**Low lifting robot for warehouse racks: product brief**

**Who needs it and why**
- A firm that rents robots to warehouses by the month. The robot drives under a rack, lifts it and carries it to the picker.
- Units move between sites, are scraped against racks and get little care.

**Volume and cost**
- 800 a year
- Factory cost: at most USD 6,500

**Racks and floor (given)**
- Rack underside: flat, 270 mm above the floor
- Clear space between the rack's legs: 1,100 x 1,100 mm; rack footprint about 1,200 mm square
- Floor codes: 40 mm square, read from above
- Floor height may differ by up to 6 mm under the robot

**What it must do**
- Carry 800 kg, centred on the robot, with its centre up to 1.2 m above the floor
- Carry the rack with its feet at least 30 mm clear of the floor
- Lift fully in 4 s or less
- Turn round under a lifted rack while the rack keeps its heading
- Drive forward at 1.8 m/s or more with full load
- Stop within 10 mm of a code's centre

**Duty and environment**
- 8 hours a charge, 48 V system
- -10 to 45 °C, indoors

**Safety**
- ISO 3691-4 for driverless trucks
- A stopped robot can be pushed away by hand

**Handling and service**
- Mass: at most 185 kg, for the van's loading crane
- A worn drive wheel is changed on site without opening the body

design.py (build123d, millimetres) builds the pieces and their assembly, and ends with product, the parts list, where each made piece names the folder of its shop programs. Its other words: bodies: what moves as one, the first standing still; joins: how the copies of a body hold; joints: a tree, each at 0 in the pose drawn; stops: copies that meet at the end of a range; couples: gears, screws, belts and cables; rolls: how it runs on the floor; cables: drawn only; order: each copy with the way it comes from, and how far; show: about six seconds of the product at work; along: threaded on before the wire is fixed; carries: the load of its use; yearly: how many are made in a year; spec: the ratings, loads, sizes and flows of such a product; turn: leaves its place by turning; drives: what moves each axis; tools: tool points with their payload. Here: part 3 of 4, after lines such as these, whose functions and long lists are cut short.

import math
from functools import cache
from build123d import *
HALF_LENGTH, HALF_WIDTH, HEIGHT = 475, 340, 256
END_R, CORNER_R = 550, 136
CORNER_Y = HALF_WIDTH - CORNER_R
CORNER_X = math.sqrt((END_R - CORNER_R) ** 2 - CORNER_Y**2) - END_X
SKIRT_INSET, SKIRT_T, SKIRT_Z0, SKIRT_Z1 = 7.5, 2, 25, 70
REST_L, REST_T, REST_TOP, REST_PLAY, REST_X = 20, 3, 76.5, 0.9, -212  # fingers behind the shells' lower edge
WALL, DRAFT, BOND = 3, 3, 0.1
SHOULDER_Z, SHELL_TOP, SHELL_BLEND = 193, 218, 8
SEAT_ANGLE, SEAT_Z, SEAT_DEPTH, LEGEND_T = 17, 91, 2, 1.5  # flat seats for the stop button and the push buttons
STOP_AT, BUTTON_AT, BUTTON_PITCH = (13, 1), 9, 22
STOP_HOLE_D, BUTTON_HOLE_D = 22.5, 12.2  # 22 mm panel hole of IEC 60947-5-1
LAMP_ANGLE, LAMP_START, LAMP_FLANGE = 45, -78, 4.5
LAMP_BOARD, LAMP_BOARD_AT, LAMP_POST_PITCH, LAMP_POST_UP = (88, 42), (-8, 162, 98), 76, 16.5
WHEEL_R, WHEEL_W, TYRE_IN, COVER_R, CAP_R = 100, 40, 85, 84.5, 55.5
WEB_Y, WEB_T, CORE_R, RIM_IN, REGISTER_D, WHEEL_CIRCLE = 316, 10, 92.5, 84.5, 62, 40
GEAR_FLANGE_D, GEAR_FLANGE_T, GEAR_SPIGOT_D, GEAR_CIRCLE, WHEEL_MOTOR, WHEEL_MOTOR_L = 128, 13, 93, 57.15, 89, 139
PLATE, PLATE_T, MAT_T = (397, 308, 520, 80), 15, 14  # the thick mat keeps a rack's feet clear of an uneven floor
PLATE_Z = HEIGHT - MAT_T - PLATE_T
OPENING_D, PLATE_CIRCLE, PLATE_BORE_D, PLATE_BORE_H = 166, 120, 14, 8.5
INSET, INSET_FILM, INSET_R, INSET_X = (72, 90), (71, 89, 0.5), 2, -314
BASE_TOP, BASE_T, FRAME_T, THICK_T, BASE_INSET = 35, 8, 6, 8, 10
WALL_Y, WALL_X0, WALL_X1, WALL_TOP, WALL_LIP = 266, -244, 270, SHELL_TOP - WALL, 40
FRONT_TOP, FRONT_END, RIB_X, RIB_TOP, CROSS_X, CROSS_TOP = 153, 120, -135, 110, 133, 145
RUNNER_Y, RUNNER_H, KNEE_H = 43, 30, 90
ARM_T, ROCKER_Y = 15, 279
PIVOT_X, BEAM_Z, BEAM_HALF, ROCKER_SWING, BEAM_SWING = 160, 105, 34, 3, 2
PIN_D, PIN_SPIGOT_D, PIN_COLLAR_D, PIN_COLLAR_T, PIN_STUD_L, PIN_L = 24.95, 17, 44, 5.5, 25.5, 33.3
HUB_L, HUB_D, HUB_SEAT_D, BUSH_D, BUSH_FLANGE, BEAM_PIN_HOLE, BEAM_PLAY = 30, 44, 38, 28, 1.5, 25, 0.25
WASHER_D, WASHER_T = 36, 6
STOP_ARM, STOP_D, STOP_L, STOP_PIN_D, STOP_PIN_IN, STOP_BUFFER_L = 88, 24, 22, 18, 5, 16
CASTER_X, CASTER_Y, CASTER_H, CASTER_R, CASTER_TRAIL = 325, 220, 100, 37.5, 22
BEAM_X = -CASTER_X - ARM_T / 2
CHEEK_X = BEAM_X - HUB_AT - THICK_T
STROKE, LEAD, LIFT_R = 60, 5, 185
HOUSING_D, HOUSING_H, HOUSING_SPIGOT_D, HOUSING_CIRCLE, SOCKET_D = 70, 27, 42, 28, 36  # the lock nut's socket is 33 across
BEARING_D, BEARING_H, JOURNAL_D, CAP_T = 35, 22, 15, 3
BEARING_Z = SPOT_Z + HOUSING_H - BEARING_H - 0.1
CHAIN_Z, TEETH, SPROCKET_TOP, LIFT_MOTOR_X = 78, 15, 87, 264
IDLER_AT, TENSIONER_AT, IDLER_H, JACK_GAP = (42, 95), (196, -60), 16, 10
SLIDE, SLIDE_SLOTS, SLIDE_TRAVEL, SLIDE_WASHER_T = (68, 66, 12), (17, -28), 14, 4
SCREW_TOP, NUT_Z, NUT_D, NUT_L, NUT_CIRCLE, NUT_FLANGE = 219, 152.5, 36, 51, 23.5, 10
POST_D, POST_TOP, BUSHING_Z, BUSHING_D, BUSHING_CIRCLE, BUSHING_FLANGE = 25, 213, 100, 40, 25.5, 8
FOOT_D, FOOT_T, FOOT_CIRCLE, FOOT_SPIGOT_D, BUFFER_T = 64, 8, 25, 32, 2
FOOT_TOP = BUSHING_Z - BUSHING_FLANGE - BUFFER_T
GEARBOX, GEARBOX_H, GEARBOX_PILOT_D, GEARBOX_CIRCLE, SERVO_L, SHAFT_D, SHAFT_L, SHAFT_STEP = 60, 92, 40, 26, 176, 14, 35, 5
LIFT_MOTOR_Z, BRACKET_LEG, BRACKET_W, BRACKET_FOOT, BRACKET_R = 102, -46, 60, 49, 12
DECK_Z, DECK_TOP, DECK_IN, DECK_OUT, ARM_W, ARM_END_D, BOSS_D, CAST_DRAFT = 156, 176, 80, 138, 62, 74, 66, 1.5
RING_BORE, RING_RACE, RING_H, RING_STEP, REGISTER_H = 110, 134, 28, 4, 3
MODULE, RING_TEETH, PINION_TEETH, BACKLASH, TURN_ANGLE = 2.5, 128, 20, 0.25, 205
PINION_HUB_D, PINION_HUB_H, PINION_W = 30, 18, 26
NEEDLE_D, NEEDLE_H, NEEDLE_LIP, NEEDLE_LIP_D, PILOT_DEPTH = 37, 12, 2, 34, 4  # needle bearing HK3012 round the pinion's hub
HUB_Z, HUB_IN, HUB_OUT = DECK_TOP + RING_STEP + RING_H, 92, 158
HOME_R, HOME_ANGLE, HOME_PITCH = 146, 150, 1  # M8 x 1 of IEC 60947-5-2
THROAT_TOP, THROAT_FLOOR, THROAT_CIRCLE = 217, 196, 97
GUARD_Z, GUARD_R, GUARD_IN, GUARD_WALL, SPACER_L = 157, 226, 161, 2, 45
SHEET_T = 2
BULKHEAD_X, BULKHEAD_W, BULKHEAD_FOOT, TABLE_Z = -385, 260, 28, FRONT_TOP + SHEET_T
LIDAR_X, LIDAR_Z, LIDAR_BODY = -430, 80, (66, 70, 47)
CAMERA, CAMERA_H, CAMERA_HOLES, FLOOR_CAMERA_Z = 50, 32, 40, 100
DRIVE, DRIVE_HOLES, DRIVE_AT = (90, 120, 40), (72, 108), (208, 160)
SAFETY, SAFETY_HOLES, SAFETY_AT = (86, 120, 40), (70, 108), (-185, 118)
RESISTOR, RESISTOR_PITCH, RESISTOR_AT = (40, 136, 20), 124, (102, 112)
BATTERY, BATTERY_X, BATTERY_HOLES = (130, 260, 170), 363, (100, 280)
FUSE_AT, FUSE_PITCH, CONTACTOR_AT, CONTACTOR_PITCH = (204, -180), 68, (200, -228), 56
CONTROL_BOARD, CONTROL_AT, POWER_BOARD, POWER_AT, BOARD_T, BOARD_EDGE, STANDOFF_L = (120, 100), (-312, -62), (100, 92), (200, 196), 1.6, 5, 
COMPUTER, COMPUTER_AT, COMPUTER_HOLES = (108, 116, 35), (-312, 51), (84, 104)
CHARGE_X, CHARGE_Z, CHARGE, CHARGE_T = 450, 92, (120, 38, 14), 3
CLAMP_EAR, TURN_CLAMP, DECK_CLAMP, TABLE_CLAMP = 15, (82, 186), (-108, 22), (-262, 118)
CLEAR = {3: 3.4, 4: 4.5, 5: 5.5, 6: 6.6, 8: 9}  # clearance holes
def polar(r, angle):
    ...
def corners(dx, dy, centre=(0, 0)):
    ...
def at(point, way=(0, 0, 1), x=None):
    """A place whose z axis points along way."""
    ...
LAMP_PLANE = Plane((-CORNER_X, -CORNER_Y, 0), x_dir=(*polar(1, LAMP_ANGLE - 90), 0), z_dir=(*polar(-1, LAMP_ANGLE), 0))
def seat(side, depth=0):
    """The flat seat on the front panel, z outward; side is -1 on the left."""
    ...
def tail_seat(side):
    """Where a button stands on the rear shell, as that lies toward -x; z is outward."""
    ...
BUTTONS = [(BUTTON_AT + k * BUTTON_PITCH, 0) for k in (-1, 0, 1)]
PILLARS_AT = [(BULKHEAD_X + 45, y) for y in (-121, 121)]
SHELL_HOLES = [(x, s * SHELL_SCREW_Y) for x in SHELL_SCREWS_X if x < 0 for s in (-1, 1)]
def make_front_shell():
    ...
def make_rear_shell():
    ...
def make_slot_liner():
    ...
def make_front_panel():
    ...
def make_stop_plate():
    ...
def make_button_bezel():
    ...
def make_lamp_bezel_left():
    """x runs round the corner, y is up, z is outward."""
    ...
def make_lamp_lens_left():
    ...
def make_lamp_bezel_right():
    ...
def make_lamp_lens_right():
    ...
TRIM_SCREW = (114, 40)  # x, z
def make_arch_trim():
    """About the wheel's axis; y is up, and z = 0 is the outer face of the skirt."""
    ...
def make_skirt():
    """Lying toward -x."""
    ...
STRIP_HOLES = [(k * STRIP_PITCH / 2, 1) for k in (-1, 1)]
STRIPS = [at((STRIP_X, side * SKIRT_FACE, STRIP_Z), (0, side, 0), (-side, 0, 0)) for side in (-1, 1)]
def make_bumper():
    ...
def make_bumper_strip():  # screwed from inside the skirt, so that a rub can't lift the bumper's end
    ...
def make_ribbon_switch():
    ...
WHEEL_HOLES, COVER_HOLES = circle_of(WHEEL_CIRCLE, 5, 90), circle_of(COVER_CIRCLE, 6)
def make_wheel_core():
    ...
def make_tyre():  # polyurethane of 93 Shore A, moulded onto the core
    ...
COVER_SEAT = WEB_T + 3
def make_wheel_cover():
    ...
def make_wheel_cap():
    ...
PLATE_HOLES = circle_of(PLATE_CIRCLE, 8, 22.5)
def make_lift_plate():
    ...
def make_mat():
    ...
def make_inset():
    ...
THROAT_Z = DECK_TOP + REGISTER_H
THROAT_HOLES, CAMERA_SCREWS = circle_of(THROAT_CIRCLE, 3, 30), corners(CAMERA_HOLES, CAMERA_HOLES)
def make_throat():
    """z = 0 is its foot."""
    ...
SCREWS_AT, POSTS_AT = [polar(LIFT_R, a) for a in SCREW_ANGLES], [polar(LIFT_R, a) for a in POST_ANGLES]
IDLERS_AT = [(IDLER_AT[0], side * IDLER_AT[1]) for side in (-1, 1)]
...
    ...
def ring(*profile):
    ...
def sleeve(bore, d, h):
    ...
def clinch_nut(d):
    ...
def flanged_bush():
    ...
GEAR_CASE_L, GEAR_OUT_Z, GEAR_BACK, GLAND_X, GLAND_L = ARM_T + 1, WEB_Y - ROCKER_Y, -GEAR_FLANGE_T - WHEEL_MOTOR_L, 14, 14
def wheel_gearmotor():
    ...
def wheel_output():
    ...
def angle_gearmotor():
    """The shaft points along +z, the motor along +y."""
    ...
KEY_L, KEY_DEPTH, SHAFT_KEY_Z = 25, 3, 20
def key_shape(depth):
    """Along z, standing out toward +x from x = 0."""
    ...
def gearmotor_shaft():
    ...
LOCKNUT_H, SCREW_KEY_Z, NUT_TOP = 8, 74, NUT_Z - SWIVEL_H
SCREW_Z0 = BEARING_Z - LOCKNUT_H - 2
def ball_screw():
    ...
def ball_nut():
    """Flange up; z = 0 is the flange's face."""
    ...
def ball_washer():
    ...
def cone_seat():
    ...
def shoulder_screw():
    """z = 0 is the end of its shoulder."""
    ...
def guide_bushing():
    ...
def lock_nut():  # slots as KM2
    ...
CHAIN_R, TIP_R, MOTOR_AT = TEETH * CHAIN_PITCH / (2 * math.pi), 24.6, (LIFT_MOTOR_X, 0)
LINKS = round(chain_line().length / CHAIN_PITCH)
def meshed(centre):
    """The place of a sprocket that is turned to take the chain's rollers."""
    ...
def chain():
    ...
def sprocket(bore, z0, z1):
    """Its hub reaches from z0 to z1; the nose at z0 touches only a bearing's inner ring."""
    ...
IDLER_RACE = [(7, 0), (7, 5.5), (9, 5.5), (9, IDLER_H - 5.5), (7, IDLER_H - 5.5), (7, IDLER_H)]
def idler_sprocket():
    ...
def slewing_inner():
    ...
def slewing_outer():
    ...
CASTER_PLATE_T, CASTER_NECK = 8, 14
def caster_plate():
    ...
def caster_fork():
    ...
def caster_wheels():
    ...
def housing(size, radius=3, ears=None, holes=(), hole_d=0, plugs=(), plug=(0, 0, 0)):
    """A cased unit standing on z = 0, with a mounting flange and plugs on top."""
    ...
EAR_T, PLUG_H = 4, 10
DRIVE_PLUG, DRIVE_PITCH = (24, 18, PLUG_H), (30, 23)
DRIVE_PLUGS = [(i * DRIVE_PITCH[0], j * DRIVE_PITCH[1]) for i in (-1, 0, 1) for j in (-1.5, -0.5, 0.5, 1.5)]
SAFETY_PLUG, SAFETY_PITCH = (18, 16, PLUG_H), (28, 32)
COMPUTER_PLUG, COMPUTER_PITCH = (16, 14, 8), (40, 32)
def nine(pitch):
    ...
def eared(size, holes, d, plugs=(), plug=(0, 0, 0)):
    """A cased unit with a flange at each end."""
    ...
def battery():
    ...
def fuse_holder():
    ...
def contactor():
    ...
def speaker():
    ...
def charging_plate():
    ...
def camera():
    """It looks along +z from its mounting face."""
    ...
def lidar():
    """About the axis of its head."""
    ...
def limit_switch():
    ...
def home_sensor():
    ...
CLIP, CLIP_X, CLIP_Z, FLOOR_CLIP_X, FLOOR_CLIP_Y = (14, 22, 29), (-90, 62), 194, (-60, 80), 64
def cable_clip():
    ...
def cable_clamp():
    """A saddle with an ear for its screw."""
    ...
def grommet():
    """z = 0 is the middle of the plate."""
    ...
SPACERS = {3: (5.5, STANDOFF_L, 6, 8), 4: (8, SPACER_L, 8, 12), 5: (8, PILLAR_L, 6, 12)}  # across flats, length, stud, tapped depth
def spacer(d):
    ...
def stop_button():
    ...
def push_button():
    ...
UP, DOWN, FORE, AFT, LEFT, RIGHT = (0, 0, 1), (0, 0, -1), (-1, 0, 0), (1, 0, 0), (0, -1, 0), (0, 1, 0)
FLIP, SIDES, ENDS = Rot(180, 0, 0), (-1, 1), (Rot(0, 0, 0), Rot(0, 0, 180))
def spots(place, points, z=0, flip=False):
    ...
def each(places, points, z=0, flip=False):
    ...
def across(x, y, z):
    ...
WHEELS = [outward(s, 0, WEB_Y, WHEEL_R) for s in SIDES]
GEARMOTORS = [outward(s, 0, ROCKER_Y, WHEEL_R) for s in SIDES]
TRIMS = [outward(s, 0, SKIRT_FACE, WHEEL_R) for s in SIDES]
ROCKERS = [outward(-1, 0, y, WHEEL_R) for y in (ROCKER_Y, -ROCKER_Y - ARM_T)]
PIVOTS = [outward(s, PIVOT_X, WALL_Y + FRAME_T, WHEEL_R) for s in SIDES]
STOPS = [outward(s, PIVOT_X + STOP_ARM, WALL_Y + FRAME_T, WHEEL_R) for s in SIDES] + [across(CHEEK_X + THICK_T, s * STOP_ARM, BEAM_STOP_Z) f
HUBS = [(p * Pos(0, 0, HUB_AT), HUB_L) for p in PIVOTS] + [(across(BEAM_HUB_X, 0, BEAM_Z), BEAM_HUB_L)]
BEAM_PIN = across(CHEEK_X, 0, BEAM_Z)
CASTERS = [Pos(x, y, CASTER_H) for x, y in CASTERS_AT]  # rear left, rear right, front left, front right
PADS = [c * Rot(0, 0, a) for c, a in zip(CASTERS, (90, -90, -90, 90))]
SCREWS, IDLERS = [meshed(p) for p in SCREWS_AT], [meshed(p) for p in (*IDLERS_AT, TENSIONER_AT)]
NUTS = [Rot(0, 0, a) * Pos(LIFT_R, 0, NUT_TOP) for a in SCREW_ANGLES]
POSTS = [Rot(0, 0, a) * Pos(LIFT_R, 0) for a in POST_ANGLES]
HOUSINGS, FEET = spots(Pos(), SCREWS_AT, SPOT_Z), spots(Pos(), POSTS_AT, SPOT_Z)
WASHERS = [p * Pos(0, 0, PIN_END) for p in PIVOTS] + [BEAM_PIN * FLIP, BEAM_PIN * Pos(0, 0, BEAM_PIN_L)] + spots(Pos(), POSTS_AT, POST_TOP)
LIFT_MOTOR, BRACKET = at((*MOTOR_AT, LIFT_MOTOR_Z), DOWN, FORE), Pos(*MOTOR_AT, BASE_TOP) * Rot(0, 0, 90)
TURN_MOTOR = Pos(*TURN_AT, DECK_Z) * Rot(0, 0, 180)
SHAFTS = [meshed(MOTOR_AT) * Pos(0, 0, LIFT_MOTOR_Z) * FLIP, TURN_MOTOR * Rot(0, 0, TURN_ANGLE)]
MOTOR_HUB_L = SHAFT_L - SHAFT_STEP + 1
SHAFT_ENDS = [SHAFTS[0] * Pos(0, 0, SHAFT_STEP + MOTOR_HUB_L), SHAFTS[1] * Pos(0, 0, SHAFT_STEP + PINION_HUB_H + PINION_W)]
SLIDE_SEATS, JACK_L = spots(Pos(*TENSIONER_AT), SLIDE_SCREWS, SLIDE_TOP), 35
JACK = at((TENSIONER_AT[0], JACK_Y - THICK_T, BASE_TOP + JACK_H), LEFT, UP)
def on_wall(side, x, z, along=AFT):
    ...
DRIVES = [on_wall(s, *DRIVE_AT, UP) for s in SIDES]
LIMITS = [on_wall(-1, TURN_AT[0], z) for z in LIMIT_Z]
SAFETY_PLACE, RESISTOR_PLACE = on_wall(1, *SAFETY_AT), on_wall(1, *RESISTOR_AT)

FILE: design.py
BULKHEAD_BACK, BULKHEAD_FRONT = across(BULKHEAD_X + SHEET_T, 0, 0), across(BULKHEAD_X, 0, 0)
CONTROL, POWER = Pos(*CONTROL_AT, FRONT_TOP + STANDOFF_L), Pos(*POWER_AT, BASE_TOP + STANDOFF_L)
COMPUTER_PLACE = Pos(*COMPUTER_AT, TABLE_Z) * Rot(0, 0, 90)
ANTENNA_AT = (85, 136)
FUSE, CONTACTOR = (Pos(*p, BASE_TOP) * Rot(0, 0, 90) for p in (FUSE_AT, CONTACTOR_AT))
CHARGE_PLACE = across(CHARGE_X, 0, CHARGE_Z)
CAMERAS = [Pos(0, 0, FLOOR_CAMERA_Z) * FLIP, Pos(0, 0, THROAT_FLOOR - WALL)]
LAMPS_LEFT = [end * LAMP_PLANE.location for end in ENDS]  # front left, rear right
LAMPS_RIGHT = [end * at((-CORNER_X, CORNER_Y, 0), (*polar(1, 180 - LAMP_ANGLE), 0), (*polar(1, 270 - LAMP_ANGLE), 0)) for end in ENDS]
LAMP_BOARDS = [lamp * Pos(hand * LAMP_BOARD_AT[0], LAMP_BOARD_AT[1], LAMP_BOARD_AT[2] - BOARD_T) for pair in zip(LAMPS_LEFT, LAMPS_RIGHT) for lamp, hand in zip(pair, (1, -1))]
ON_EDGE = Pos(0, REST_T / 2, 0) * Rot(90, 0, 0)
CLIPS = [on_wall(1, x, CLIP_Z) for x in CLIP_X] + [Pos(x, FLOOR_CLIP_Y, BASE_TOP) for x in FLOOR_CLIP_X]
CLAMPS = [on_wall(-1, *TURN_CLAMP), Pos(*TABLE_CLAMP, TABLE_Z) * Rot(0, 0, 180), Pos(*DECK_CLAMP, DECK_Z) * FLIP]
GROMMETS = [across(x + THICK_T / 2, y, z) for x, ways in CABLE_WAYS.items() for y, z in ways]
SHELL_SEATS = spots(ENDS[0], SHELL_HOLES + PILLARS_AT, SHELL_TOP) + spots(ENDS[1], SHELL_HOLES, SHELL_TOP)
STOP_PLACE, BUTTON_PLACES = seat(-1).location * Pos(*STOP_AT), spots(seat(1).location, BUTTONS)
TAIL_STOP, RELEASE = (ENDS[1] * tail_seat(s).location for s in SIDES)


def behind_tail(place, nut_r):
    """A nut's rim bears on the hollow side of the rear shell."""
    return place * Pos(0, 0, -WALL - nut_r**2 / (2 * (END_R - 15))) * FLIP


if __name__ == "__main__":
    m3x8, m4x8, m4x10, m5x10, m5x16, m6x12, m8x20, m8x25 = (cap_screw(*s) for s in ((3, 8), (4, 8), (4, 10), (5, 10), (5, 16), (6, 12), (8, 20), (8, 25)))
    long_runner, nose_runner, lug, rocker, pad, hub, pin, washer = make_runner(), make_nose_runner(), make_skirt_lug(), make_rocker(), make_caster_pad(), make_pivot_hub(), make_pivot_pin(), make_end_washer()
    bush, pivot_nut, stop_pin, stop_bush, sunk = flanged_bush(), hex_nut(STUD_D, 24, 14.8), make_stop_pin(), sleeve(STOP_PIN_D + 0.1, STOP_D, STOP_BUFFER_L), sunk_screw()
    plate, fork, twin = caster_plate(), caster_fork(), caster_wheels()
    gearmotor, output, core, tyre, cover, cap = wheel_gearmotor(), wheel_output(), make_wheel_core(), make_tyre(), make_wheel_cover(), make_wheel_cap()
    block, lid, foot, post, idler_post = make_bearing_housing(), make_bearing_cap(), make_post_foot(), make_guide_post(), make_idler_post()
    inner, outer = sleeve(JOURNAL_D, 24, BEARING_H), sleeve(24.06, BEARING_D, BEARING_H)
    spindle, nut, bushing, locknut, buffer, key = ball_screw(), ball_nut(), guide_bushing(), lock_nut(), sleeve(POST_D + 1, WASHER_D, BUFFER_T), key_shape(KEY)
    ball, cone, nut_screw = ball_washer(), cone_seat(), shoulder_screw()
    screw_sprocket = sprocket(JOURNAL_D, BEARING_Z + BEARING_H, SPROCKET_TOP)
    motor_sprocket = sprocket(SHAFT_D, LIFT_MOTOR_Z - SHAFT_STEP - MOTOR_HUB_L, LIFT_MOTOR_Z - SHAFT_STEP)
    axle, idler = ring((4.1, 0), *IDLER_RACE, (4.1, IDLER_H)), idler_sprocket()
    servo, shaft, shaft_washer, board_spacer, cover_spacer, pillar = angle_gearmotor(), gearmotor_shaft(), sleeve(CLEAR[5], 22, 2.5), spacer(3), spacer(4), spacer(5)
    drive = eared(DRIVE, corners(*DRIVE_HOLES), 5, DRIVE_PLUGS, DRIVE_PLUG)
    limit, eye, standoff, clinch4, clinch5 = limit_switch(), camera(), sleeve(3, STANDOFF_D, STANDOFF_L), clinch_nut(4), clinch_nut(5)
    skirt, bumper, strip, ribbon, trim, lamp_board, tapper = make_skirt(), make_bumper(), make_bumper_strip(), make_ribbon_switch(), make_arch_trim(), make_lamp_board(), tapping_screw()
    clip, clamp, way, shell_rest, panel_rest, shell_washer = cable_clip(), cable_clamp(), grommet(), make_shell_rest(), make_panel_rest(), sleeve(5.3, 15, 1.2)
    bezel_right, lens_right, button, button_nut, stop, stop_nut = make_lamp_bezel_right(), make_lamp_lens_right(), push_button(), hex_nut(12, 14, 3), stop_button(), sleeve(22, 28, 6)

    assembly = Compound(children=[
        Pos(0, 0, BASE_TOP - BASE_T) * make_base_plate(),  # Base plate
        Pos(0, -WALL_Y, BASE_TOP) * Rot(0, 0, -90) * make_side_wall_left(),  # Side wall left
        Pos(0, WALL_Y, BASE_TOP) * Rot(0, 0, 90) * make_side_wall_right(),  # Side wall right
        across(CHEEK_X, 0, BASE_TOP) * make_cheek(),  # Cheek
        across(WALL_X0, 0, BASE_TOP) * make_front_wall(),  # Front wall
        across(RIB_X, 0, BASE_TOP) * make_cross_rib(),  # Cross rib
        across(CROSS_X, 0, BASE_TOP) * make_cross_wall(),  # Cross wall
        *[at((0, s * RUNNER_Y + FRAME_T / 2, BASE_TOP), LEFT, AFT) * long_runner for s in SIDES],  # Runner
        *[at((0, s * RUNNER_Y + FRAME_T / 2, BASE_TOP), LEFT, AFT) * nose_runner for s in SIDES],  # Nose runner
        at((TENSIONER_AT[0], JACK_Y, BASE_TOP), LEFT, AFT) * make_jack_lug(),  # Jack lug
        *[p * way for p in GROMMETS],  # Grommet
        *[p * pin for p in PIVOTS],  # Pivot pin
        *[p * Pos(0, 0, -FRAME_T) * FLIP * pivot_nut for p in PIVOTS],  # Pivot nut, thread lock
        BEAM_PIN * make_beam_pin(),  # Beam pin
        *[p * Pos(0, 0, -STOP_PIN_IN) * stop_pin for p in STOPS],  # Stop pin
        *[p * Pos(0, 0, STOP_L - STOP_BUFFER_L) * stop_bush for p in STOPS],  # Stop buffer
        *[p * rocker for p in ROCKERS],  # Rocker
        across(BEAM_X, 0, BEAM_Z) * make_cross_beam(),  # Cross beam
        *[p * pad for p in PADS],  # Caster pad
        *[p * hub for p, _ in HUBS[:2]],  # Pivot hub
        HUBS[2][0] * make_beam_hub(),  # Beam hub
        *[p * end * bush for p, length in HUBS for end in (Pos(), Pos(0, 0, length) * FLIP)],  # Pivot bush
        *[p * washer for p in WASHERS],  # End washer
        *[p * Pos(0, 0, WASHER_T) * sunk for p in WASHERS],  # End screw, thread lock
        *[p * plate for p in PADS],  # Caster plate
        *[p * fork for p in CASTERS],  # Caster fork
        *[at((x + CASTER_TRAIL, y, CASTER_R), RIGHT) * twin for x, y in CASTERS_AT],  # Caster wheel
        *[p * m8x20 for p in each(PADS, CASTER_SCREWS, -CASTER_PLATE_T, True)],  # Caster screw, thread lock
        *[p * gearmotor for p in GEARMOTORS],  # Wheel gearmotor
        *[p * output for p in GEARMOTORS],  # Wheel gearmotor output
        *[p * m8x25 for p in each(GEARMOTORS, GEAR_HOLES, ARM_T)],  # Gearmotor screw, thread lock
        *[p * core for p in WHEELS],  # Wheel core
        *[p * tyre for p in WHEELS],  # Tyre
        *[p * cap_screw(5, 20) for p in each(WHEELS, WHEEL_HOLES, WEB_T)],  # Wheel screw, thread lock
        *[p * cap for p in WHEELS],  # Wheel cap
        *[p * cover for p in WHEELS],  # Wheel cover
        *[p * m5x10 for p in each(WHEELS, COVER_HOLES, COVER_SEAT)],  # Wheel cover screw, nylon patch
        *[p * block for p in HOUSINGS],  # Bearing housing
        *[p * Pos(0, 0, BEARING_Z) * outer for p in SCREWS],  # Thrust bearing outer ring
        *[p * Pos(0, 0, BEARING_Z) * inner for p in SCREWS],  # Thrust bearing inner ring
        *[p * Pos(0, 0, HOUSING_H) * lid for p in HOUSINGS],  # Bearing cap
        *[p * button_screw(6, 35) for p in each(HOUSINGS, HOUSING_HOLES, HOUSING_H + CAP_T)],  # Housing screw, thread lock
        *[p * foot for p in FEET],  # Post foot
        *[p * post for p in FEET],  # Guide post
        *[p * cap_screw(6, 16) for p in each(FEET, FOOT_HOLES, FOOT_T)],  # Foot screw, thread lock
        *[Pos(x, y, z) * buffer for z in (FOOT_TOP, POST_TOP - BUFFER_T) for x, y in POSTS_AT],  # Lift buffer
        *[Pos(x, y, BASE_TOP) * idler_post for x, y in IDLERS_AT],  # Idler post
        Pos(*TENSIONER_AT, BASE_TOP) * make_tensioner_slide(),  # Tensioner slide
        *[p * sleeve(8.4, 21, SLIDE_WASHER_T) for p in SLIDE_SEATS],  # Slide washer
        *[p * Pos(0, 0, SLIDE_WASHER_T) * m8x25 for p in SLIDE_SEATS],  # Slide screw, thread lock
        JACK * Pos(0, 0, JACK_L - JACK_GAP - THICK_T) * hex_screw(8, JACK_L),  # Jack screw
        JACK * hex_nut(8, 13, 6.8),  # Jack nut
        Pos(*TENSIONER_AT, SLIDE_TOP) * make_tensioner_post(),  # Tensioner post
        *[p * Pos(0, 0, IDLER_Z) * axle for p in IDLERS],  # Idler axle
        *[p * idler for p in IDLERS],  # Idler sprocket
        *[Pos(x, y, IDLER_Z + IDLER_H) * cap_screw(8, 60) for x, y in IDLERS_AT],  # Idler screw, thread lock
        Pos(*TENSIONER_AT, IDLER_Z + IDLER_H) * cap_screw(8, 50),  # Tensioner screw, thread lock
        *[p * spindle for p in SCREWS],  # Ball screw
        *[p * screw_sprocket for p in SCREWS],  # Screw sprocket
        *[p * Pos(0, 0, BEARING_Z - LOCKNUT_H) * locknut for p in SCREWS],  # Lock nut
        *[p * Pos(JOURNAL_D / 2 - KEY_DEPTH, 0, SCREW_KEY_Z) * key for p in SCREWS],  # Key
        *[p * Pos(SHAFT_D / 2 - KEY_DEPTH, 0, SHAFT_KEY_Z) * key for p in SHAFTS],  # Key
        Pos(0, 0, CHAIN_Z) * chain(),  # Lift chain
        BRACKET * make_motor_bracket(),  # Motor bracket
        *[p * cap_screw(8, 16) for p in spots(BRACKET, BRACKET_HOLES, THICK_T)],  # Bracket screw, thread lock
        LIFT_MOTOR * servo,  # Lift gearmotor
        SHAFTS[0] * shaft,  # Lift gearmotor shaft
        *[p * m5x16 for p in spots(LIFT_MOTOR, GEARBOX_HOLES, THICK_T)],  # Lift motor screw, thread lock
        meshed(MOTOR_AT) * motor_sprocket,  # Motor sprocket
        *[p * shaft_washer for p in SHAFT_ENDS],  # Shaft washer
        SHAFT_ENDS[0] * Pos(0, 0, 2.5) * m5x16,  # Sprocket screw, thread lock
        Pos(0, 0, DECK_TOP) * make_carrier(),  # Carrier
        *[p * nut for p in NUTS],  # Ball nut
        *[p * ball for p in NUTS],  # Ball washer
        *[p * cone for p in NUTS],  # Cone seat
        *[p * nut_screw for p in each(NUTS, NUT_HOLES)],  # Shoulder screw, thread lock
        *[p * Pos(0, 0, BUSHING_Z) * bushing for p in POSTS],  # Guide bushing
        *[p * m5x16 for p in each(POSTS, BUSHING_HOLES, BUSHING_Z - BUSHING_FLANGE, True)],  # Bushing screw, thread lock
        TURN_MOTOR * servo,  # Turn gearmotor
        SHAFTS[1] * shaft,  # Turn gearmotor shaft
        *[p * cap_screw(5, 25) for p in spots(Pos(), TURN_HOLES, DECK_TOP - TURN_SINK)],  # Turn motor screw, thread lock
        Pos(*TURN_AT, DECK_TOP - NEEDLE_LIP - NEEDLE_H) * sleeve(PINION_HUB_D + 0.04, NEEDLE_D, NEEDLE_H),  # Needle bearing
        SHAFTS[1] * Pos(0, 0, SHAFT_STEP) * make_pinion(),  # Pinion
        SHAFT_ENDS[1] * Pos(0, 0, 2.5) * cap_screw(5, 25),  # Pinion screw, thread lock
        Pos(*HOME_AT, DECK_Z) * home_sensor(),  # Home sensor
        Pos(0, 0, DECK_TOP) * slewing_inner(),  # Slewing bearing inner ring
        Pos(0, 0, DECK_TOP) * slewing_outer(),  # Slewing bearing gear ring
        *[p * cap_screw(8, 35) for p in spots(Pos(), INNER_HOLES, DECK_TOP + RING_H - PLATE_BORE_H)],  # Ring screw, thread lock
        Pos(0, 0, THROAT_Z) * make_throat(),  # Throat
        *[p * m4x10 for p in spots(Pos(), THROAT_HOLES, THROAT_Z + WALL)],  # Throat screw, nylon patch
        *[p * eye for p in CAMERAS],  # Camera
        *[p * m3x8 for c, t in zip(CAMERAS, (SHEET_T, WALL)) for p in spots(c, CAMERA_SCREWS, t)],  # Camera screw, nylon patch
        *[Pos(x, y, DECK_TOP) * cover_spacer for x, y in SPACERS_AT],  # Cover spacer
        Pos(0, 0, DECK_TOP + SPACER_L) * make_lift_cover(),  # Lift cover
        *[p * button_screw(4, 10) for p in spots(Pos(), SPACERS_AT, DECK_TOP + SPACER_L + GUARD_WALL)],  # Lift cover screw, nylon patch
        Pos(0, 0, HUB_Z) * make_plate_hub(),  # Plate hub
        *[p * m8x25 for p in spots(Pos(), OUTER_HOLES, PLATE_Z - PLATE_BORE_H)],  # Hub screw, thread lock
        Pos(0, 0, PLATE_Z) * make_lift_plate(),  # Lift plate
        Pos(0, 0, PLATE_Z + PLATE_T) * make_mat(),  # Mat
        Pos(INSET_X, 0, PLATE_Z + PLATE_T) * make_inset(),  # Inset
        *[p * m8x20 for p in spots(Pos(), PLATE_HOLES, PLATE_Z + PLATE_T - PLATE_BORE_H)],  # Plate screw, thread lock
        Pos(0, 0, BASE_TOP) * make_camera_bracket(),  # Camera bracket
        *[p * m5x10 for p in spots(Pos(), HAT_HOLES, BASE_TOP + SHEET_T)],  # Camera bracket screw, thread lock
        *[p * drive for p in DRIVES],  # Servo drive
        *[p * m5x10 for p in each(DRIVES, corners(*DRIVE_HOLES), EAR_T)],  # Drive screw, thread lock
        *[p * limit for p in LIMITS],  # Limit switch
        *[p * cap_screw(3, 12) for p in each(LIMITS, [(k * LIMIT_PITCH / 2, 0) for k in SIDES], LIMIT_T - 3)],  # Limit switch screw, nylon patch
        SAFETY_PLACE * eared(SAFETY, corners(*SAFETY_HOLES), 4, nine(SAFETY_PITCH), SAFETY_PLUG),  # Safety controller
        RESISTOR_PLACE * eared(RESISTOR, RESISTOR_HOLES, 4),  # Brake resistor
        *[p * m4x10 for p in spots(SAFETY_PLACE, corners(*SAFETY_HOLES), EAR_T) + spots(RESISTOR_PLACE, RESISTOR_HOLES, EAR_T)],  # Wall screw, nylon patch
        *[p * clip for p in CLIPS],  # Cable clip
        *[p * clamp for p in CLAMPS],  # Cable clamp
        *[p * Pos(CLAMP_EAR, 0, 2) * m4x8 for p in CLAMPS],  # Clamp screw, nylon patch
        Pos(BULKHEAD_X, 0, BASE_TOP) * make_bulkhead(),  # Bulkhead
        *[p * m5x10 for p in spots(Pos(BULKHEAD_X, 0, BASE_TOP), BULKHEAD_FOOT_HOLES, SHEET_T)],  # Bulkhead screw, thread lock
        *[p * m4x10 for p in spots(Pos(), TABLE_SCREWS, TABLE_Z)],  # Table screw, thread lock

        *[p * clinch4 for p in spots(BULKHEAD_BACK, LIDAR_BRACKET_HOLES + SPEAKER_HOLES) + spots(Pos(), TABLE_NUTS, FRONT_TOP, True)],  # Clinch nut M4
        *[p * clinch5 for p in spots(Pos(), PILLARS_AT, FRONT_TOP, True)],  # Clinch nut M5
        *[p * pillar for p in spots(Pos(), PILLARS_AT, TABLE_Z)],  # Shell pillar
        *[p * standoff for p in spots(CONTROL, board_holes(CONTROL_BOARD), -STANDOFF_L)],  # Standoff
        *[p * board_spacer for p in spots(POWER, board_holes(POWER_BOARD), -STANDOFF_L)],  # Board spacer
        CONTROL * make_control_board(),  # Control board
        POWER * make_power_board(),  # Power board
        *[p * m3x8 for p in spots(CONTROL, board_holes(CONTROL_BOARD), BOARD_T) + spots(POWER, board_holes(POWER_BOARD), BOARD_T)],  # Board screw, nylon patch
        COMPUTER_PLACE * eared(COMPUTER, corners(*COMPUTER_HOLES), 4, nine(COMPUTER_PITCH), COMPUTER_PLUG),  # Computer
        *[p * m4x10 for p in spots(COMPUTER_PLACE, corners(*COMPUTER_HOLES), EAR_T)],  # Computer screw, thread lock
        BULKHEAD_FRONT * Pos(*SPEAKER_AT) * FLIP * speaker(),  # Speaker
        *[p * m4x10 for p in spots(BULKHEAD_FRONT, SPEAKER_HOLES, -EAR_T, True)],  # Speaker screw, nylon patch
        BULKHEAD_FRONT * Pos(*ANTENNA_AT) * FLIP * housing((80, 20, 10)),  # Antenna
        Pos(BULKHEAD_X, 0, LIDAR_Z) * make_lidar_bracket(),  # Lidar bracket
        *[p * m4x8 for p in spots(BULKHEAD_FRONT, LIDAR_BRACKET_HOLES, -SHEET_T, True)],  # Lidar bracket screw, thread lock
        Pos(LIDAR_X, 0, LIDAR_Z) * lidar(),  # Lidar
        *[p * m3x8 for p in spots(Pos(LIDAR_X, 0, LIDAR_Z), CAMERA_SCREWS, -SHEET_T, True)],  # Lidar screw, nylon patch
        Pos(BATTERY_X, 0, BASE_TOP) * battery(),  # Battery
        *[p * m6x12 for p in spots(Pos(BATTERY_X, 0, BASE_TOP), corners(*BATTERY_HOLES), EAR_T)],  # Battery screw, thread lock
        FUSE * fuse_holder(),  # Main fuse
        CONTACTOR * contactor(),  # Contactor
        *[p * m4x10 for p in spots(Pos(), SWITCHGEAR_HOLES, BASE_TOP + EAR_T)],  # Contactor screw, nylon patch
        Pos(CHARGE_X, 0, BASE_TOP) * make_charge_bracket(),  # Charge bracket
        *[p * m5x10 for p in spots(Pos(CHARGE_X, 0, BASE_TOP), CHARGE_FOOT_HOLES, CHARGE_T)],  # Charge bracket screw, thread lock
        CHARGE_PLACE * charging_plate(),  # Charging plate
        *[p * m4x10 for p in spots(CHARGE_PLACE, CHARGE_HOLES, -CHARGE_T, True)],  # Charging plate screw, nylon patch
        *[end * skirt for end in ENDS],  # Skirt
        *[end * p * lug for end in ENDS for p in LUGS],  # Skirt lug
        *[p * ON_EDGE * shell_rest for p in SIDE_RESTS + [ENDS[1] * p for p in SIDE_RESTS + END_RESTS]],  # Shell rest
        *[p * ON_EDGE * panel_rest for p in END_RESTS],  # Panel rest
        *[p * m5x10 for p in spots(Pos(), LUG_HOLES, BASE_TOP + SHEET_T)],  # Skirt screw, thread lock
        *[end * ribbon for end in ENDS],  # Bumper switch
        *[end * bumper for end in ENDS],  # Bumper
        *[end * p * strip for end in ENDS for p in STRIPS],  # Bumper strip
        *[end * p * button_screw(4, 6) for end in ENDS for p in each(STRIPS, STRIP_HOLES, -SKIRT_T, True)],  # Bumper screw, thread lock
        *[p * trim for p in TRIMS],  # Arch trim
        *[p * tapper for p in each(TRIMS, [(s * TRIM_SCREW[0], TRIM_SCREW[1] - WHEEL_R) for s in SIDES])],  # Trim screw
        ENDS[0] * make_front_shell(),  # Front shell
        ENDS[1] * make_rear_shell(),  # Rear shell
        *[p * shell_washer for p in SHELL_SEATS],  # Shell washer
        *[p * Pos(0, 0, 1.2) * button_screw(5, 10) for p in SHELL_SEATS],  # Shell screw, nylon patch
        Pos() * make_slot_liner(),  # Slot liner
        Pos() * make_front_panel(),  # Front panel
        *[p * make_lamp_bezel_left() for p in LAMPS_LEFT],  # Lamp bezel left
        *[p * bezel_right for p in LAMPS_RIGHT],  # Lamp bezel right
        *[p * make_lamp_lens_left() for p in LAMPS_LEFT],  # Lamp lens left
        *[p * lens_right for p in LAMPS_RIGHT],  # Lamp lens right
        *[p * lamp_board for p in LAMP_BOARDS],  # Lamp board
        *[p * tapper for p in each(LAMP_BOARDS, LAMP_BOARD_HOLES, 0, True)],  # Lamp screw
        seat(-1).location * make_stop_plate(),  # Stop plate
        TAIL_STOP * sleeve(STOP_HOLE_D, 44, LEGEND_T),  # Stop disc
        *[p * Pos(0, 0, LEGEND_T) * stop for p in (STOP_PLACE, TAIL_STOP)],  # Emergency stop button
        *[p * stop_nut for p in (STOP_PLACE * Pos(0, 0, -WALL) * FLIP, behind_tail(TAIL_STOP, 14))],  # Stop button nut
        seat(1).location * make_button_bezel(),  # Button bezel
        *[p * Pos(0, 0, LEGEND_T) * button for p in BUTTON_PLACES],  # Push button
        RELEASE * button,  # Brake release button
        *[p * button_nut for p in (*(p * Pos(0, 0, -WALL) * FLIP for p in BUTTON_PLACES), behind_tail(RELEASE, 7))],  # Push button nut
    ])


# ======== Product
def made(material, finish, *names, **more):
    return {name: {"folder": name.lower().replace(" ", "_"), "material": material, "finish": finish, **more} for name in names}


def standard(size, *names):
    return {name: {"bought": size} for name in names}


def unit(name, material, finish, grams, threads=()):
    return {"bought": name, "material": material, "finish": finish, "grams": grams, **({"threads": list(threads)} if threads else {})}


PITCH = {3: 0.5, 4: 0.7, 5: 0.8, 6: 1, 8: 1.25}


def thread(d, z0, z1, places=((0, 0),), male=False, pitch=None):
    return [{"male": male, "d": d, "pitch": pitch or PITCH[d], "from": [x, y, z0], "to": [x, y, z1]} for x, y in places]


def copies(name, first, last=None):
    """Name-first to name-last; with one number."""
    return [f"{name}-{k}" for k in (range(first, last + 1) if last else range(1, first + 1))]


def put(what, way=UP, travel=250, **more):
    return {"put": [what] if isinstance(what, str) else what, "from": list(way), "travel": travel, **more}


def first(name):
    return {"put": [name]}


def group(name, *steps):
    return {"group": name, "steps": [s for step in steps for s in (step if isinstance(step, list) else [step])]}


def way_of(place, sign=1):
    return [round(sign * v, 6) for v in Plane(place).z_dir]


def back(way):
    return [-v for v in way]


LOCK, PATCH = ", thread lock", ", nylon patch"  # the patch is for screws that touch plastic
WHEEL_UNIT = "servo motor 48 V 940 W 3 N m 3000 rpm with encoder 4096, brake 5 N m and planetary wheel gearbox 15:1"
LIFT_UNIT = "servo motor 48 V 400 W 1.27 N m 3000 rpm with absolute encoder, brake 1.3 N m and right-angle planetary gearbox 12:1"
TURN_UNIT = "servo motor 48 V 400 W 1.27 N m 3000 rpm with absolute encoder, brake 1.3 N m and right-angle planetary gearbox 40:1"
BALL_SCREW = "ball screw SFU2005, 20 x 5, with machined ends, wipers and two M6 in the flange"
SLEWING = "sealed four-point slewing bearing 220 x 325 x 32, 128 outer teeth of module 2.5"
CASTER = "twin-wheel swivel castor 75 mm, polyurethane, 300 kg"
THRUST = "pair of sealed angular contact ball bearings 7202, 15 x 35 x 22"
IDLER = "idler sprocket 06B-1, 15 teeth, on two sealed ball bearings"
FRAME_PAINT, DARK = "black paint", "#3c3c3e plastic"

pieces = {
    **made("structural steel S355", FRAME_PAINT, "Base plate", "Side wall left", "Side wall right", "Cheek", "Front wall", "Cross rib", "Cross wall", "Runner", "Nose runner", "Jack lug", "Stop pin"),
    **made("structural steel S355", "dark grey paint", "Rocker", "Cross beam", "Caster pad", "Pivot hub", "Beam hub"),
    **made("alloy steel 42CrMo4", "steel", "Pivot pin", threads=thread(STUD_D, -PIN_SPIGOT_L - PIN_RELIEF, -PIN_STUD_L, male=True, pitch=1.5)),
    **made("free-cutting steel 11SMnPb30", "zinc steel", "End washer", "Idler post", "Tensioner post"),
    **made("ductile iron", "black paint", "Wheel core"),
    **made("TPU", "#1c1c1c rubber", "Tyre"),
    **made("aluminium 6061-T6", "aluminium", "Bearing housing", "Post foot"),
    **made("hardened shaft steel", "steel", "Guide post", "Beam pin"),
    **made("mild steel S235", "zinc steel", "Bearing cap", "Motor bracket", "Tensioner slide", "Charge bracket", "Bumper strip"),
    **made("aluminium A356", "aluminium", "Carrier"),
    **made("case-hardening steel 16MnCr5", "blackened steel", "Pinion"),
    **made("aluminium 6061-T6", "black paint", "Plate hub"),
    **made("aluminium 6061-T6", "#555557 paint", "Lift plate"),
    **made("rubber NBR", "#444446 rubber", "Mat"),
    **made("PC", "#58585a plastic", "Inset"),
    **made("steel DC01", "zinc steel", "Bulkhead", "Lidar bracket", "Camera bracket"),
    **made("steel DC01", "#4a4a4c paint", "Skirt", "Skirt lug", "Shell rest", "Panel rest"),
    **made("rubber CR", "#333335 rubber", "Bumper"),
    **made("ABS", "#ececec plastic", "Front shell", "Rear shell", "Wheel cap"),
    **made("ABS", DARK, "Front panel", "Arch trim", "Wheel cover"),
    **made("ABS", "#1a1a1c plastic", "Slot liner", "Lamp bezel left", "Lamp bezel right", "Throat", "Lift cover"),
    **made("PC", "#b4f5f0 plastic", "Lamp lens left", "Lamp lens right"),
    **made("PC", "#d9a01e plastic", "Stop plate"),
    **made("PC", "#222224 plastic", "Button bezel"),
    **made("FR4", "green", "Control board", "Power board", "Lamp board"),
    **standard("ISO4762 M3x8", "Camera screw" + PATCH, "Board screw" + PATCH, "Lidar screw" + PATCH),
    **standard("ISO4762 M3x12", "Limit switch screw" + PATCH),
    **standard("ISO4762 M4x8", "Lidar bracket screw" + LOCK, "Clamp screw" + PATCH),
    **standard("ISO4762 M4x10", "Throat screw" + PATCH, "Computer screw" + LOCK, "Speaker screw" + PATCH, "Contactor screw" + PATCH, "Charging plate screw" + PATCH, "Wall screw" + PATCH, "Table screw" + LOCK),
    **standard("ISO4762 M5x10", "Wheel cover screw" + PATCH, "Camera bracket screw" + LOCK, "Drive screw" + LOCK, "Bulkhead screw" + LOCK, "Charge bracket screw" + LOCK, "Skirt screw" + LOCK),
    **standard("ISO4762 M5x16", "Lift motor screw" + LOCK, "Sprocket screw" + LOCK, "Bushing screw" + LOCK),
    **standard("ISO4762 M5x20", "Wheel screw" + LOCK),
    **standard("ISO4762 M5x25", "Turn motor screw" + LOCK, "Pinion screw" + LOCK),
    **standard("ISO4762 M6x12", "Battery screw" + LOCK),
    **standard("ISO4762 M6x16", "Foot screw" + LOCK),
    **standard("ISO4762 M8x16", "Bracket screw" + LOCK),
    **standard("ISO4762 M8x20", "Plate screw" + LOCK, "Caster screw" + LOCK),
    **standard("ISO4762 M8x25", "Slide screw" + LOCK, "Gearmotor screw" + LOCK, "Hub screw" + LOCK),
    **standard("ISO4762 M8x35", "Ring screw" + LOCK),
    **standard("ISO4762 M8x50", "Tensioner screw" + LOCK),
    **standard("ISO4762 M8x60", "Idler screw" + LOCK),
    **standard("ISO4017 M8x35", "Jack screw"),
    **standard("ISO4032 M8", "Jack nut"),
    **standard("ISO7380 M4x6", "Bumper screw" + LOCK),
    **standard("ISO7380 M4x10", "Lift cover screw" + PATCH),
    **standard("ISO7380 M5x10", "Shell screw" + PATCH),
    **standard("ISO7380 M6x35", "Housing screw" + LOCK),
    **standard("ISO10642 M8x20", "End screw" + LOCK),
    **standard("TAPPING 2.9x9.5", "Trim screw", "Lamp screw"),
    **standard("ISO4032 M16x1.5", "Pivot nut" + LOCK),  # the fine thread makes it ISO 8673
    **standard("CLINCH M4", "Clinch nut M4"),
    **standard("CLINCH M5", "Clinch nut M5"),
    **standard("STANDOFF M3x10", "Standoff"),
    "Stop buffer": unit("polyurethane buffer sleeve 18 x 24 x 16", "TPU", "#c88a1e plastic", 4),
    "Shell washer": unit("large washer ISO 7093 M5, 5.3 x 15 x 1.2", "steel", "blackened steel", 1.5),
    "Slide washer": unit("heavy washer DIN 7349 M8, 8.4 x 21 x 4", "steel", "zinc steel", 9),
    "Grommet": unit("oval cable grommet for a slot 60 x 26 in 8 mm plate", "rubber", "black rubber", 6),
    "Needle bearing": unit("drawn cup needle roller bearing HK3012, 30 x 37 x 12, greased", "steel", "steel", 23),
    "Lift buffer": unit("self-adhesive polyurethane buffer ring 26 x 36 x 2", "TPU", "#c88a1e plastic", 2),
    "Pivot bush": unit("flanged plain bush 25 x 28 x 11.5, PTFE-lined bronze", "bronze", "bronze", 16),
    "Caster plate": unit(CASTER, "steel", "zinc steel", 600),
    "Caster fork": unit(CASTER, "steel", "zinc steel", 370),
    "Caster wheel": unit(CASTER, "polyurethane", "#2a2a2a plastic", 450),
    "Wheel gearmotor": unit(WHEEL_UNIT, "aluminium", "black paint", 5000, thread(8, 0, -GEAR_FLANGE_T, GEAR_HOLES)),
    "Wheel gearmotor output": unit(WHEEL_UNIT, "steel", "steel", 1500, thread(5, GEAR_OUT_Z, GEAR_OUT_Z - 12, WHEEL_HOLES)),
    "Thrust bearing outer ring": unit(THRUST, "steel", "steel", 55),
    "Thrust bearing inner ring": unit(THRUST, "steel", "steel", 35),
    "Idler axle": unit(IDLER, "steel", "steel", 20),
    "Idler sprocket": unit(IDLER, "steel", "blackened steel", 80),
    "Ball screw": unit(BALL_SCREW, "steel", "steel", 380, thread(JOURNAL_D, BEARING_Z + 1, SCREW_Z0, male=True, pitch=1)),
    "Ball nut": unit(BALL_SCREW, "steel", "steel", 340, thread(6, 0, -NUT_FLANGE, NUT_HOLES)),
    "Ball washer": unit("spherical washer DIN 6319 C 21, hardened, greased", "steel", "blackened steel", 22),
    "Cone seat": unit("conical seat DIN 6319 D 23.2, hardened", "steel", "blackened steel", 30),
    "Shoulder screw" + LOCK: unit("shoulder screw 8 x 35, M6, 12.9", "steel", "blackened steel", 20, thread(6, 0, -11, male=True)),
    "Guide bushing": unit("flanged linear plain bearing 25 x 40 x 59, polymer-lined, sizes of LMF25", "aluminium", "aluminium", 130),
    "Lock nut": unit("bearing lock nut M15 x 1 with nylon insert, slots as KM2", "steel", "zinc steel", 15, thread(JOURNAL_D, 0, LOCKNUT_H, pitch=1)),
    "Key": unit("parallel key DIN 6885 A 5 x 5 x 25", "steel", "steel", 5),
    "Screw sprocket": unit("sprocket 06B-1, 15 hardened teeth, bore 15 with keyway", "steel", "blackened steel", 120),
    "Motor sprocket": unit("sprocket 06B-1, 15 hardened teeth, bore 14 with keyway", "steel", "blackened steel", 140),
    "Lift chain": unit(f"roller chain 06B-1, {LINKS} links, sintered self-lubricating bushes, 9 kN breaking, with a connecting link", "steel", "steel", 600),
    "Shaft washer": unit("shaft end washer 5.5 x 22 x 2.5", "steel", "zinc steel", 7),
    "Lift gearmotor": unit(LIFT_UNIT, "aluminium", "black paint", 3100, thread(5, 0, -13, GEARBOX_HOLES)),
    "Lift gearmotor shaft": unit(LIFT_UNIT, "steel", "steel", 100, thread(5, SHAFT_L, SHAFT_L - 15)),
    "Turn gearmotor": unit(TURN_UNIT, "aluminium", "black paint", 3300, thread(5, 0, -13, GEARBOX_HOLES)),
    "Turn gearmotor shaft": unit(TURN_UNIT, "steel", "steel", 100, thread(5, SHAFT_L, SHAFT_L - 15)),
    "Slewing bearing inner ring": unit(SLEWING, "steel", "steel", 4000),
    "Slewing bearing gear ring": unit(SLEWING, "steel", "steel", 4700, thread(8, RING_STEP + RING_H, RING_STEP + RING_H - 18, OUTER_HOLES)),
    **{name: unit(f"hexagon spacer M{d} x {SPACERS[d][1]}, male and female", "steel", "zinc steel", grams, thread(d, 0, -SPACERS[d][2], male=True) + thread(d, SPACERS[d][1], SPACERS[d][1] - SPACERS[d][3]))
       for name, d, grams in (("Board spacer", 3, 2), ("Cover spacer", 4, 18), ("Shell pillar", 5, 24))},
    "Home sensor": unit("inductive home sensor M8 x 1 with lock nut, 24 V, range 2 mm", "stainless steel", "steel", 20, thread(8, 0, DECK_T, male=True, pitch=HOME_PITCH)),
    "Limit switch": unit("flat inductive limit switch, 24 V, range 5 mm on all metals", "plastic", "#e07818 plastic", 15),
    "Camera": unit("code reading camera with ring light, 12 V 3 W", "aluminium", "black paint", 140, thread(3, 0, -8, CAMERA_SCREWS)),
    "Lidar": unit("safety laser scanner, PL d, protective field 3 m, two safety outputs and Ethernet, 24 V 5 W", "plastic", "#101012 plastic", 450, thread(3, 0, 8, CAMERA_SCREWS)),
    "Servo drive": unit("two-axis servo drive 48 V, 2 x 30 A (60 A peak), CANopen, two-channel safe torque off, brake outputs with a release input, chopper output 60 A at 57 V", "aluminium", "#30343c paint", 700),
    "Safety controller": unit("safety controller PL e, 24 V 4 W, 16 inputs with test pulses, 6 safe outputs", "plastic", "#e0b400 plastic", 350),
    "Brake resistor": unit("aluminium-clad brake resistor 1 ohm 150 W, 5 kJ pulse, with thermal switch", "aluminium", "aluminium", 220),
    "Computer": unit("fanless computer 12 V 15 W with gyroscope, Wi-Fi and audio", "aluminium", "#50555c paint", 600),
    "Cable clip": unit("self-adhesive cable saddle 26 x 19", "plastic", "white plastic", 3),
    "Cable clamp": unit("screw-on cable saddle 26 x 19 with a strain-relief tie", "plastic", "black plastic", 4),
    "Speaker": unit("boxed speaker 4 ohm 3 W", "plastic", "black plastic", 60),
    "Antenna": unit("self-adhesive Wi-Fi antenna for metal faces", "plastic", "black plastic", 20),
    "Battery": unit("LiFePO4 battery 48 V 24 Ah, 72 A (120 A for 10 s), in a steel case, with protection board on CAN, shunt, thermistors, heater, fused charge port and remote switch", "steel", "#28508c paint", 13000),
    "Main fuse": unit("fuse 100 A 58 V in a covered holder", "plastic", "black plastic", 90),
    "Contactor": unit("contactor 48 V 100 A (200 A for 10 s) with mirror contact, coil 24 V 4 W with suppressor", "plastic", "#c8c8c0 plastic", 200),
    "Charging plate": unit("two-pole charging contact plate 58 V 40 A", "plastic", "copper", 220, thread(4, 0, 10, CHARGE_HOLES)),
    "Bumper switch": unit("self-adhesive four-wire safety ribbon switch 10 x 3, 24 V, with a sleeved lead at its back", "rubber", "yellow rubber", 45),
    "Emergency stop button": unit("emergency stop button 22 mm, two break contacts, 24 V 3 A", "plastic", "#a01c1c plastic", 40, thread(22, 0, -16, male=True, pitch=1)),
    "Stop disc": unit("yellow legend disc 44 for a 22 mm stop button", "plastic", "#d9a01e plastic", 2),
    "Stop button nut": unit("panel nut M22 x 1", "plastic", "black plastic", 3, thread(22, 0, 6, pitch=1)),
    "Push button": unit("two-pole push button 12 mm, 24 V 2 A (power, reset, start)", "stainless steel", "steel", 12, thread(12, 0, -14, male=True, pitch=0.75)),
    "Brake release button": unit("latching push button 12 mm, one make and one break contact, 48 V 1 A", "stainless steel", "steel", 12, thread(12, 0, -14, male=True, pitch=0.75)),
    "Push button nut": unit("panel nut M12 x 0.75", "brass", "steel", 1.4, thread(12, 0, 3, pitch=0.75)),
}

SIDE_NAMES, CASTER_NAMES = ("left", "right"), ("rear left", "rear right", "front left", "front right")
IDLER_NAMES = ("left idler", "right idler", "tensioner")


def nth(name, k, count=1):
    """The copies that belong to the k-th of several like units, from 0."""
    return copies(name, k * count + 1, (k + 1) * count)


def caster_mount(k):
    return nth("Caster pad", k) + nth("Caster plate", k) + nth("Caster screw" + LOCK, k, 4)


bodies = {"frame": ["Base plate-1"]}
for k, side in enumerate(SIDE_NAMES):
    bodies[f"{side} rocker"] = nth("Rocker", k) + nth("Pivot hub", k) + nth("Pivot bush", k, 2) + nth("Wheel gearmotor", k) + nth("Gearmotor screw" + LOCK, k, 4) + caster_mount(k)
    bodies[f"{side} wheel"] = [c for n in ("Wheel gearmotor output", "Wheel core", "Tyre", "Wheel cap", "Wheel cover") for c in nth(n, k)] + nth("Wheel screw" + LOCK, k, 5) + nth("Wheel cover screw" + PATCH, k, 6)
bodies["beam"] = ["Cross beam-1", "Beam hub-1"] + nth("Pivot bush", 2, 2) + caster_mount(2) + caster_mount(3)
for k, name in enumerate(CASTER_NAMES):
    bodies[f"{name} fork"], bodies[f"{name} caster"] = nth("Caster fork", k), nth("Caster wheel", k)
for k in range(3):
    bodies[f"screw {k + 1}"] = [c for n in ("Ball screw", "Screw sprocket", "Lock nut", "Key", "Thrust bearing inner ring") for c in nth(n, k)]
    bodies[IDLER_NAMES[k]] = nth("Idler sprocket", k)
bodies["lift sprocket"] = ["Lift gearmotor shaft-1", "Motor sprocket-1", "Key-4", "Shaft washer-1", f"Sprocket screw{LOCK}-1"]
bodies["carrier"] = (["Carrier-1", "Turn gearmotor-1", "Home sensor-1", "Slewing bearing inner ring-1", "Throat-1", "Camera-2", "Lift cover-1", "Needle bearing-1", "Cable clamp-3", f"Clamp screw{PATCH}-3"]
                     + [c for n in ("Ball nut", "Ball washer", "Cone seat", "Guide bushing", "Cover spacer", "Lift cover screw" + PATCH, "Throat screw" + PATCH) for c in copies(n, 3)]
                     + copies("Shoulder screw" + LOCK, 6) + copies("Bushing screw" + LOCK, 12) + copies("Turn motor screw" + LOCK, 4) + copies("Ring screw" + LOCK, 8) + copies("Camera screw" + PATCH, 5, 8))
bodies["pinion"] = ["Turn gearmotor shaft-1", "Pinion-1", "Key-5", "Shaft washer-2", f"Pinion screw{LOCK}-1"]
bodies["turntable"] = ["Slewing bearing gear ring-1", "Plate hub-1", "Lift plate-1", "Mat-1", "Inset-1"] + copies("Hub screw" + LOCK, 8) + copies("Plate screw" + LOCK, 8)


def hinge(name, on, point, axis, moves=None, **more):
    return {"name": name, "type": "hinge", "on": on, "moves": moves or name, "at": list(point), "axis": list(axis), **more}


joints = [
    *[hinge(f"{n} rocker", "frame", (PIVOT_X, s * (ROCKER_Y + HUB_L / 2), WHEEL_R), RIGHT, range=[-ROCKER_SWING, ROCKER_SWING], holds_by="load") for n, s in zip(SIDE_NAMES, SIDES)],
    hinge("beam", "frame", (BEAM_HUB_X + BEAM_HUB_L / 2, 0, BEAM_Z), AFT, range=[-BEAM_SWING, BEAM_SWING], holds_by="load"),
    *[hinge(f"{n} wheel", f"{n} rocker", (0, s * (HALF_WIDTH - WHEEL_W / 2), WHEEL_R), LEFT) for n, s in zip(SIDE_NAMES, SIDES)],
    *[hinge(f"{n} swivel", on, (x, y, CASTER_H - CASTER_NECK), UP, f"{n} fork") for n, on, (x, y) in zip(CASTER_NAMES, ("left rocker", "right rocker", "beam", "beam"), CASTERS_AT)],
    *[hinge(f"{n} caster", f"{n} fork", (x + CASTER_TRAIL, y, CASTER_R), LEFT) for n, (x, y) in zip(CASTER_NAMES, CASTERS_AT)],
    {"name": "lift", "type": "slide", "on": "frame", "moves": "carrier", "at": [0, 0, DECK_Z], "axis": list(UP), "range": [0, STROKE]},
    *[hinge(f"screw {k + 1}", "frame", (x, y, BEARING_Z + BEARING_H / 2), UP) for k, (x, y) in enumerate(SCREWS_AT)],
    hinge("lift sprocket", "frame", (*MOTOR_AT, LIFT_MOTOR_Z), UP),
    *[hinge(name, "frame", (x, y, CHAIN_Z), UP) for name, (x, y) in zip(IDLER_NAMES, (*IDLERS_AT, TENSIONER_AT))],
    hinge("turn", "carrier", (0, 0, DECK_TOP + RING_H / 2), UP, "turntable"),
    hinge("pinion", "carrier", (*TURN_AT, DECK_Z), UP),
]

couples = [
    *[{"follows": f"screw {k}", "drive": "lift", "ratio": -360 / LEAD, "between": [f"Ball screw-{k}", f"Ball nut-{k}"], "unit": True} for k in (1, 2, 3)],
    {"follows": "lift sprocket", "drive": "screw 3", "between": ["Motor sprocket-1", "Screw sprocket-3"], "belt": "Lift chain-1"},
    *[{"follows": name, "drive": f"screw {n}", "between": [f"Idler sprocket-{k + 1}", f"Screw sprocket-{n}"], "belt": "Lift chain-1", "crossed": True} for k, (name, n) in enumerate(zip(IDLER_NAMES, (1, 1, 2)))],
    {"follows": "pinion", "drive": "turn", "ratio": -RING_TEETH / PINION_TEETH, "between": ["Pinion-1", "Slewing bearing gear ring-1"]},
]

WALLS = ["Side wall left-1", "Side wall right-1"]
LAMPS = [("left-1", 0), ("right-1", 1), ("left-2", 2), ("right-2", 3)]
RESTS_OF = [copies("Shell rest", 2) + copies("Panel rest", 2), copies("Shell rest", 3, 6)]
CLIP_SEATS = WALLS[1:] * len(CLIP_X) + ["Base plate-1"] * len(FLOOR_CLIP_X)
WEBS, RUNNERS, NOSE_RUNNERS = ["Front wall-1", "Cross rib-1", "Cross wall-1"], copies("Runner", 2), copies("Nose runner", 2)
ARMS, HUBS_OF = copies("Rocker", 2) + ["Cross beam-1"], copies("Pivot hub", 2) + ["Beam hub-1"]
SHELL_OF = ["Front shell-1"] * 2 + ["Rear shell-1"] * 2
joins = [
    *[[c, "Base plate-1", "weld"] for c in WALLS + WEBS + RUNNERS + NOSE_RUNNERS + ["Cheek-1", "Jack lug-1"]],  # MAG fillets, stitched
    *[[pin, wall, "weld"] for pin, wall in zip(copies("Stop pin", 4), WALLS + ["Cheek-1"] * 2)],  # a 4 mm fillet on the buffer's side only
    *[[f"Stop buffer-{k}", f"Stop pin-{k}", "glue"] for k in (1, 2, 3, 4)],
    *[[a, b, "weld"] for a in WALLS + RUNNERS for b in WEBS],
    *[[a, b, "weld"] for a in NOSE_RUNNERS for b in ("Cheek-1", "Front wall-1")],
    *[[pad, arm, "weld"] for pad, arm in zip(copies("Caster pad", 4), ARMS + ARMS[2:])],
    *[[lug, f"Skirt-{k + 1}", "weld"] for k in (0, 1) for lug in nth("Skirt lug", k, 6) + RESTS_OF[k]],  # TIG
    *[[hub, arm, "weld"] for hub, arm in zip(HUBS_OF, ARMS)],
    *[[bush, hub, "press"] for k, hub in enumerate(HUBS_OF) for bush in nth("Pivot bush", k, 2)],
    *[[f"Guide post-{k}", f"Post foot-{k}", "press"] for k in (1, 2, 3)],
    ["Needle bearing-1", "Carrier-1", "press"],
    *[[f"Tyre-{k}", f"Wheel core-{k}", "overmould"] for k in (1, 2)],
    *[[f"Bumper-{k + 1}", strip, "overmould"] for k in (0, 1) for strip in nth("Bumper strip", k, 2)],
    *[[c, "Bulkhead-1", "press"] for c in copies("Clinch nut M4", 9) + copies("Clinch nut M5", 2) + copies("Standoff", 4)],
    *[[f"{n}-{k}", f"Skirt-{k}", "glue"] for n in ("Bumper", "Bumper switch") for k in (1, 2)],
    *[[c, "Front shell-1", "glue"] for c in ("Slot liner-1", "Front panel-1")],
    *[[f"Lamp lens {n}", other, "glue"] for n, k in LAMPS for other in (SHELL_OF[k], f"Lamp bezel {n}")],
    *[[c, "Lift plate-1", "glue"] for c in ("Mat-1", "Inset-1")],
    *[[buffer, seat, "glue"] for buffer, seat in zip(copies("Lift buffer", 6), copies("Post foot", 3) + copies("End washer", 5, 7))],
    ["Antenna-1", "Bulkhead-1", "glue"],
    *[[clip, seat, "glue"] for clip, seat in zip(copies("Cable clip", len(CLIPS)), CLIP_SEATS)],
]

OUT = [LEFT, RIGHT, AFT, AFT]  # the way each hub and stop pin points


def arm_steps(k):
    """A rocker or the beam, with its pads, hub and bushes."""
    pads = put(nth("Caster pad", k), UP, 80) if k < 2 else put(copies("Caster pad", 3, 4), DOWN, 80)
    return [first(ARMS[k]), pads, put(HUBS_OF[k], OUT[k], 60), put(f"Pivot bush-{2 * k + 1}", back(OUT[k]), 60), put(f"Pivot bush-{2 * k + 2}", OUT[k], 60)]


def slid_on(key, shaft, way):
    """A key is laid into its shaft from the side."""
    return {"put": [key], "path": [[round(3.5 * v, 3) for v in Plane(shaft).x_dir], [80 * v for v in way]]}


def lamp_steps(name, k):
    way = way_of(LAMP_BOARDS[k])
    return [put(f"Lamp lens {name}", back(way), 80), put(f"Lamp bezel {name}", way, 80), put(nth("Lamp board", k), back(way), 80), put(nth("Lamp screw", k, 2), back(way), 80)]
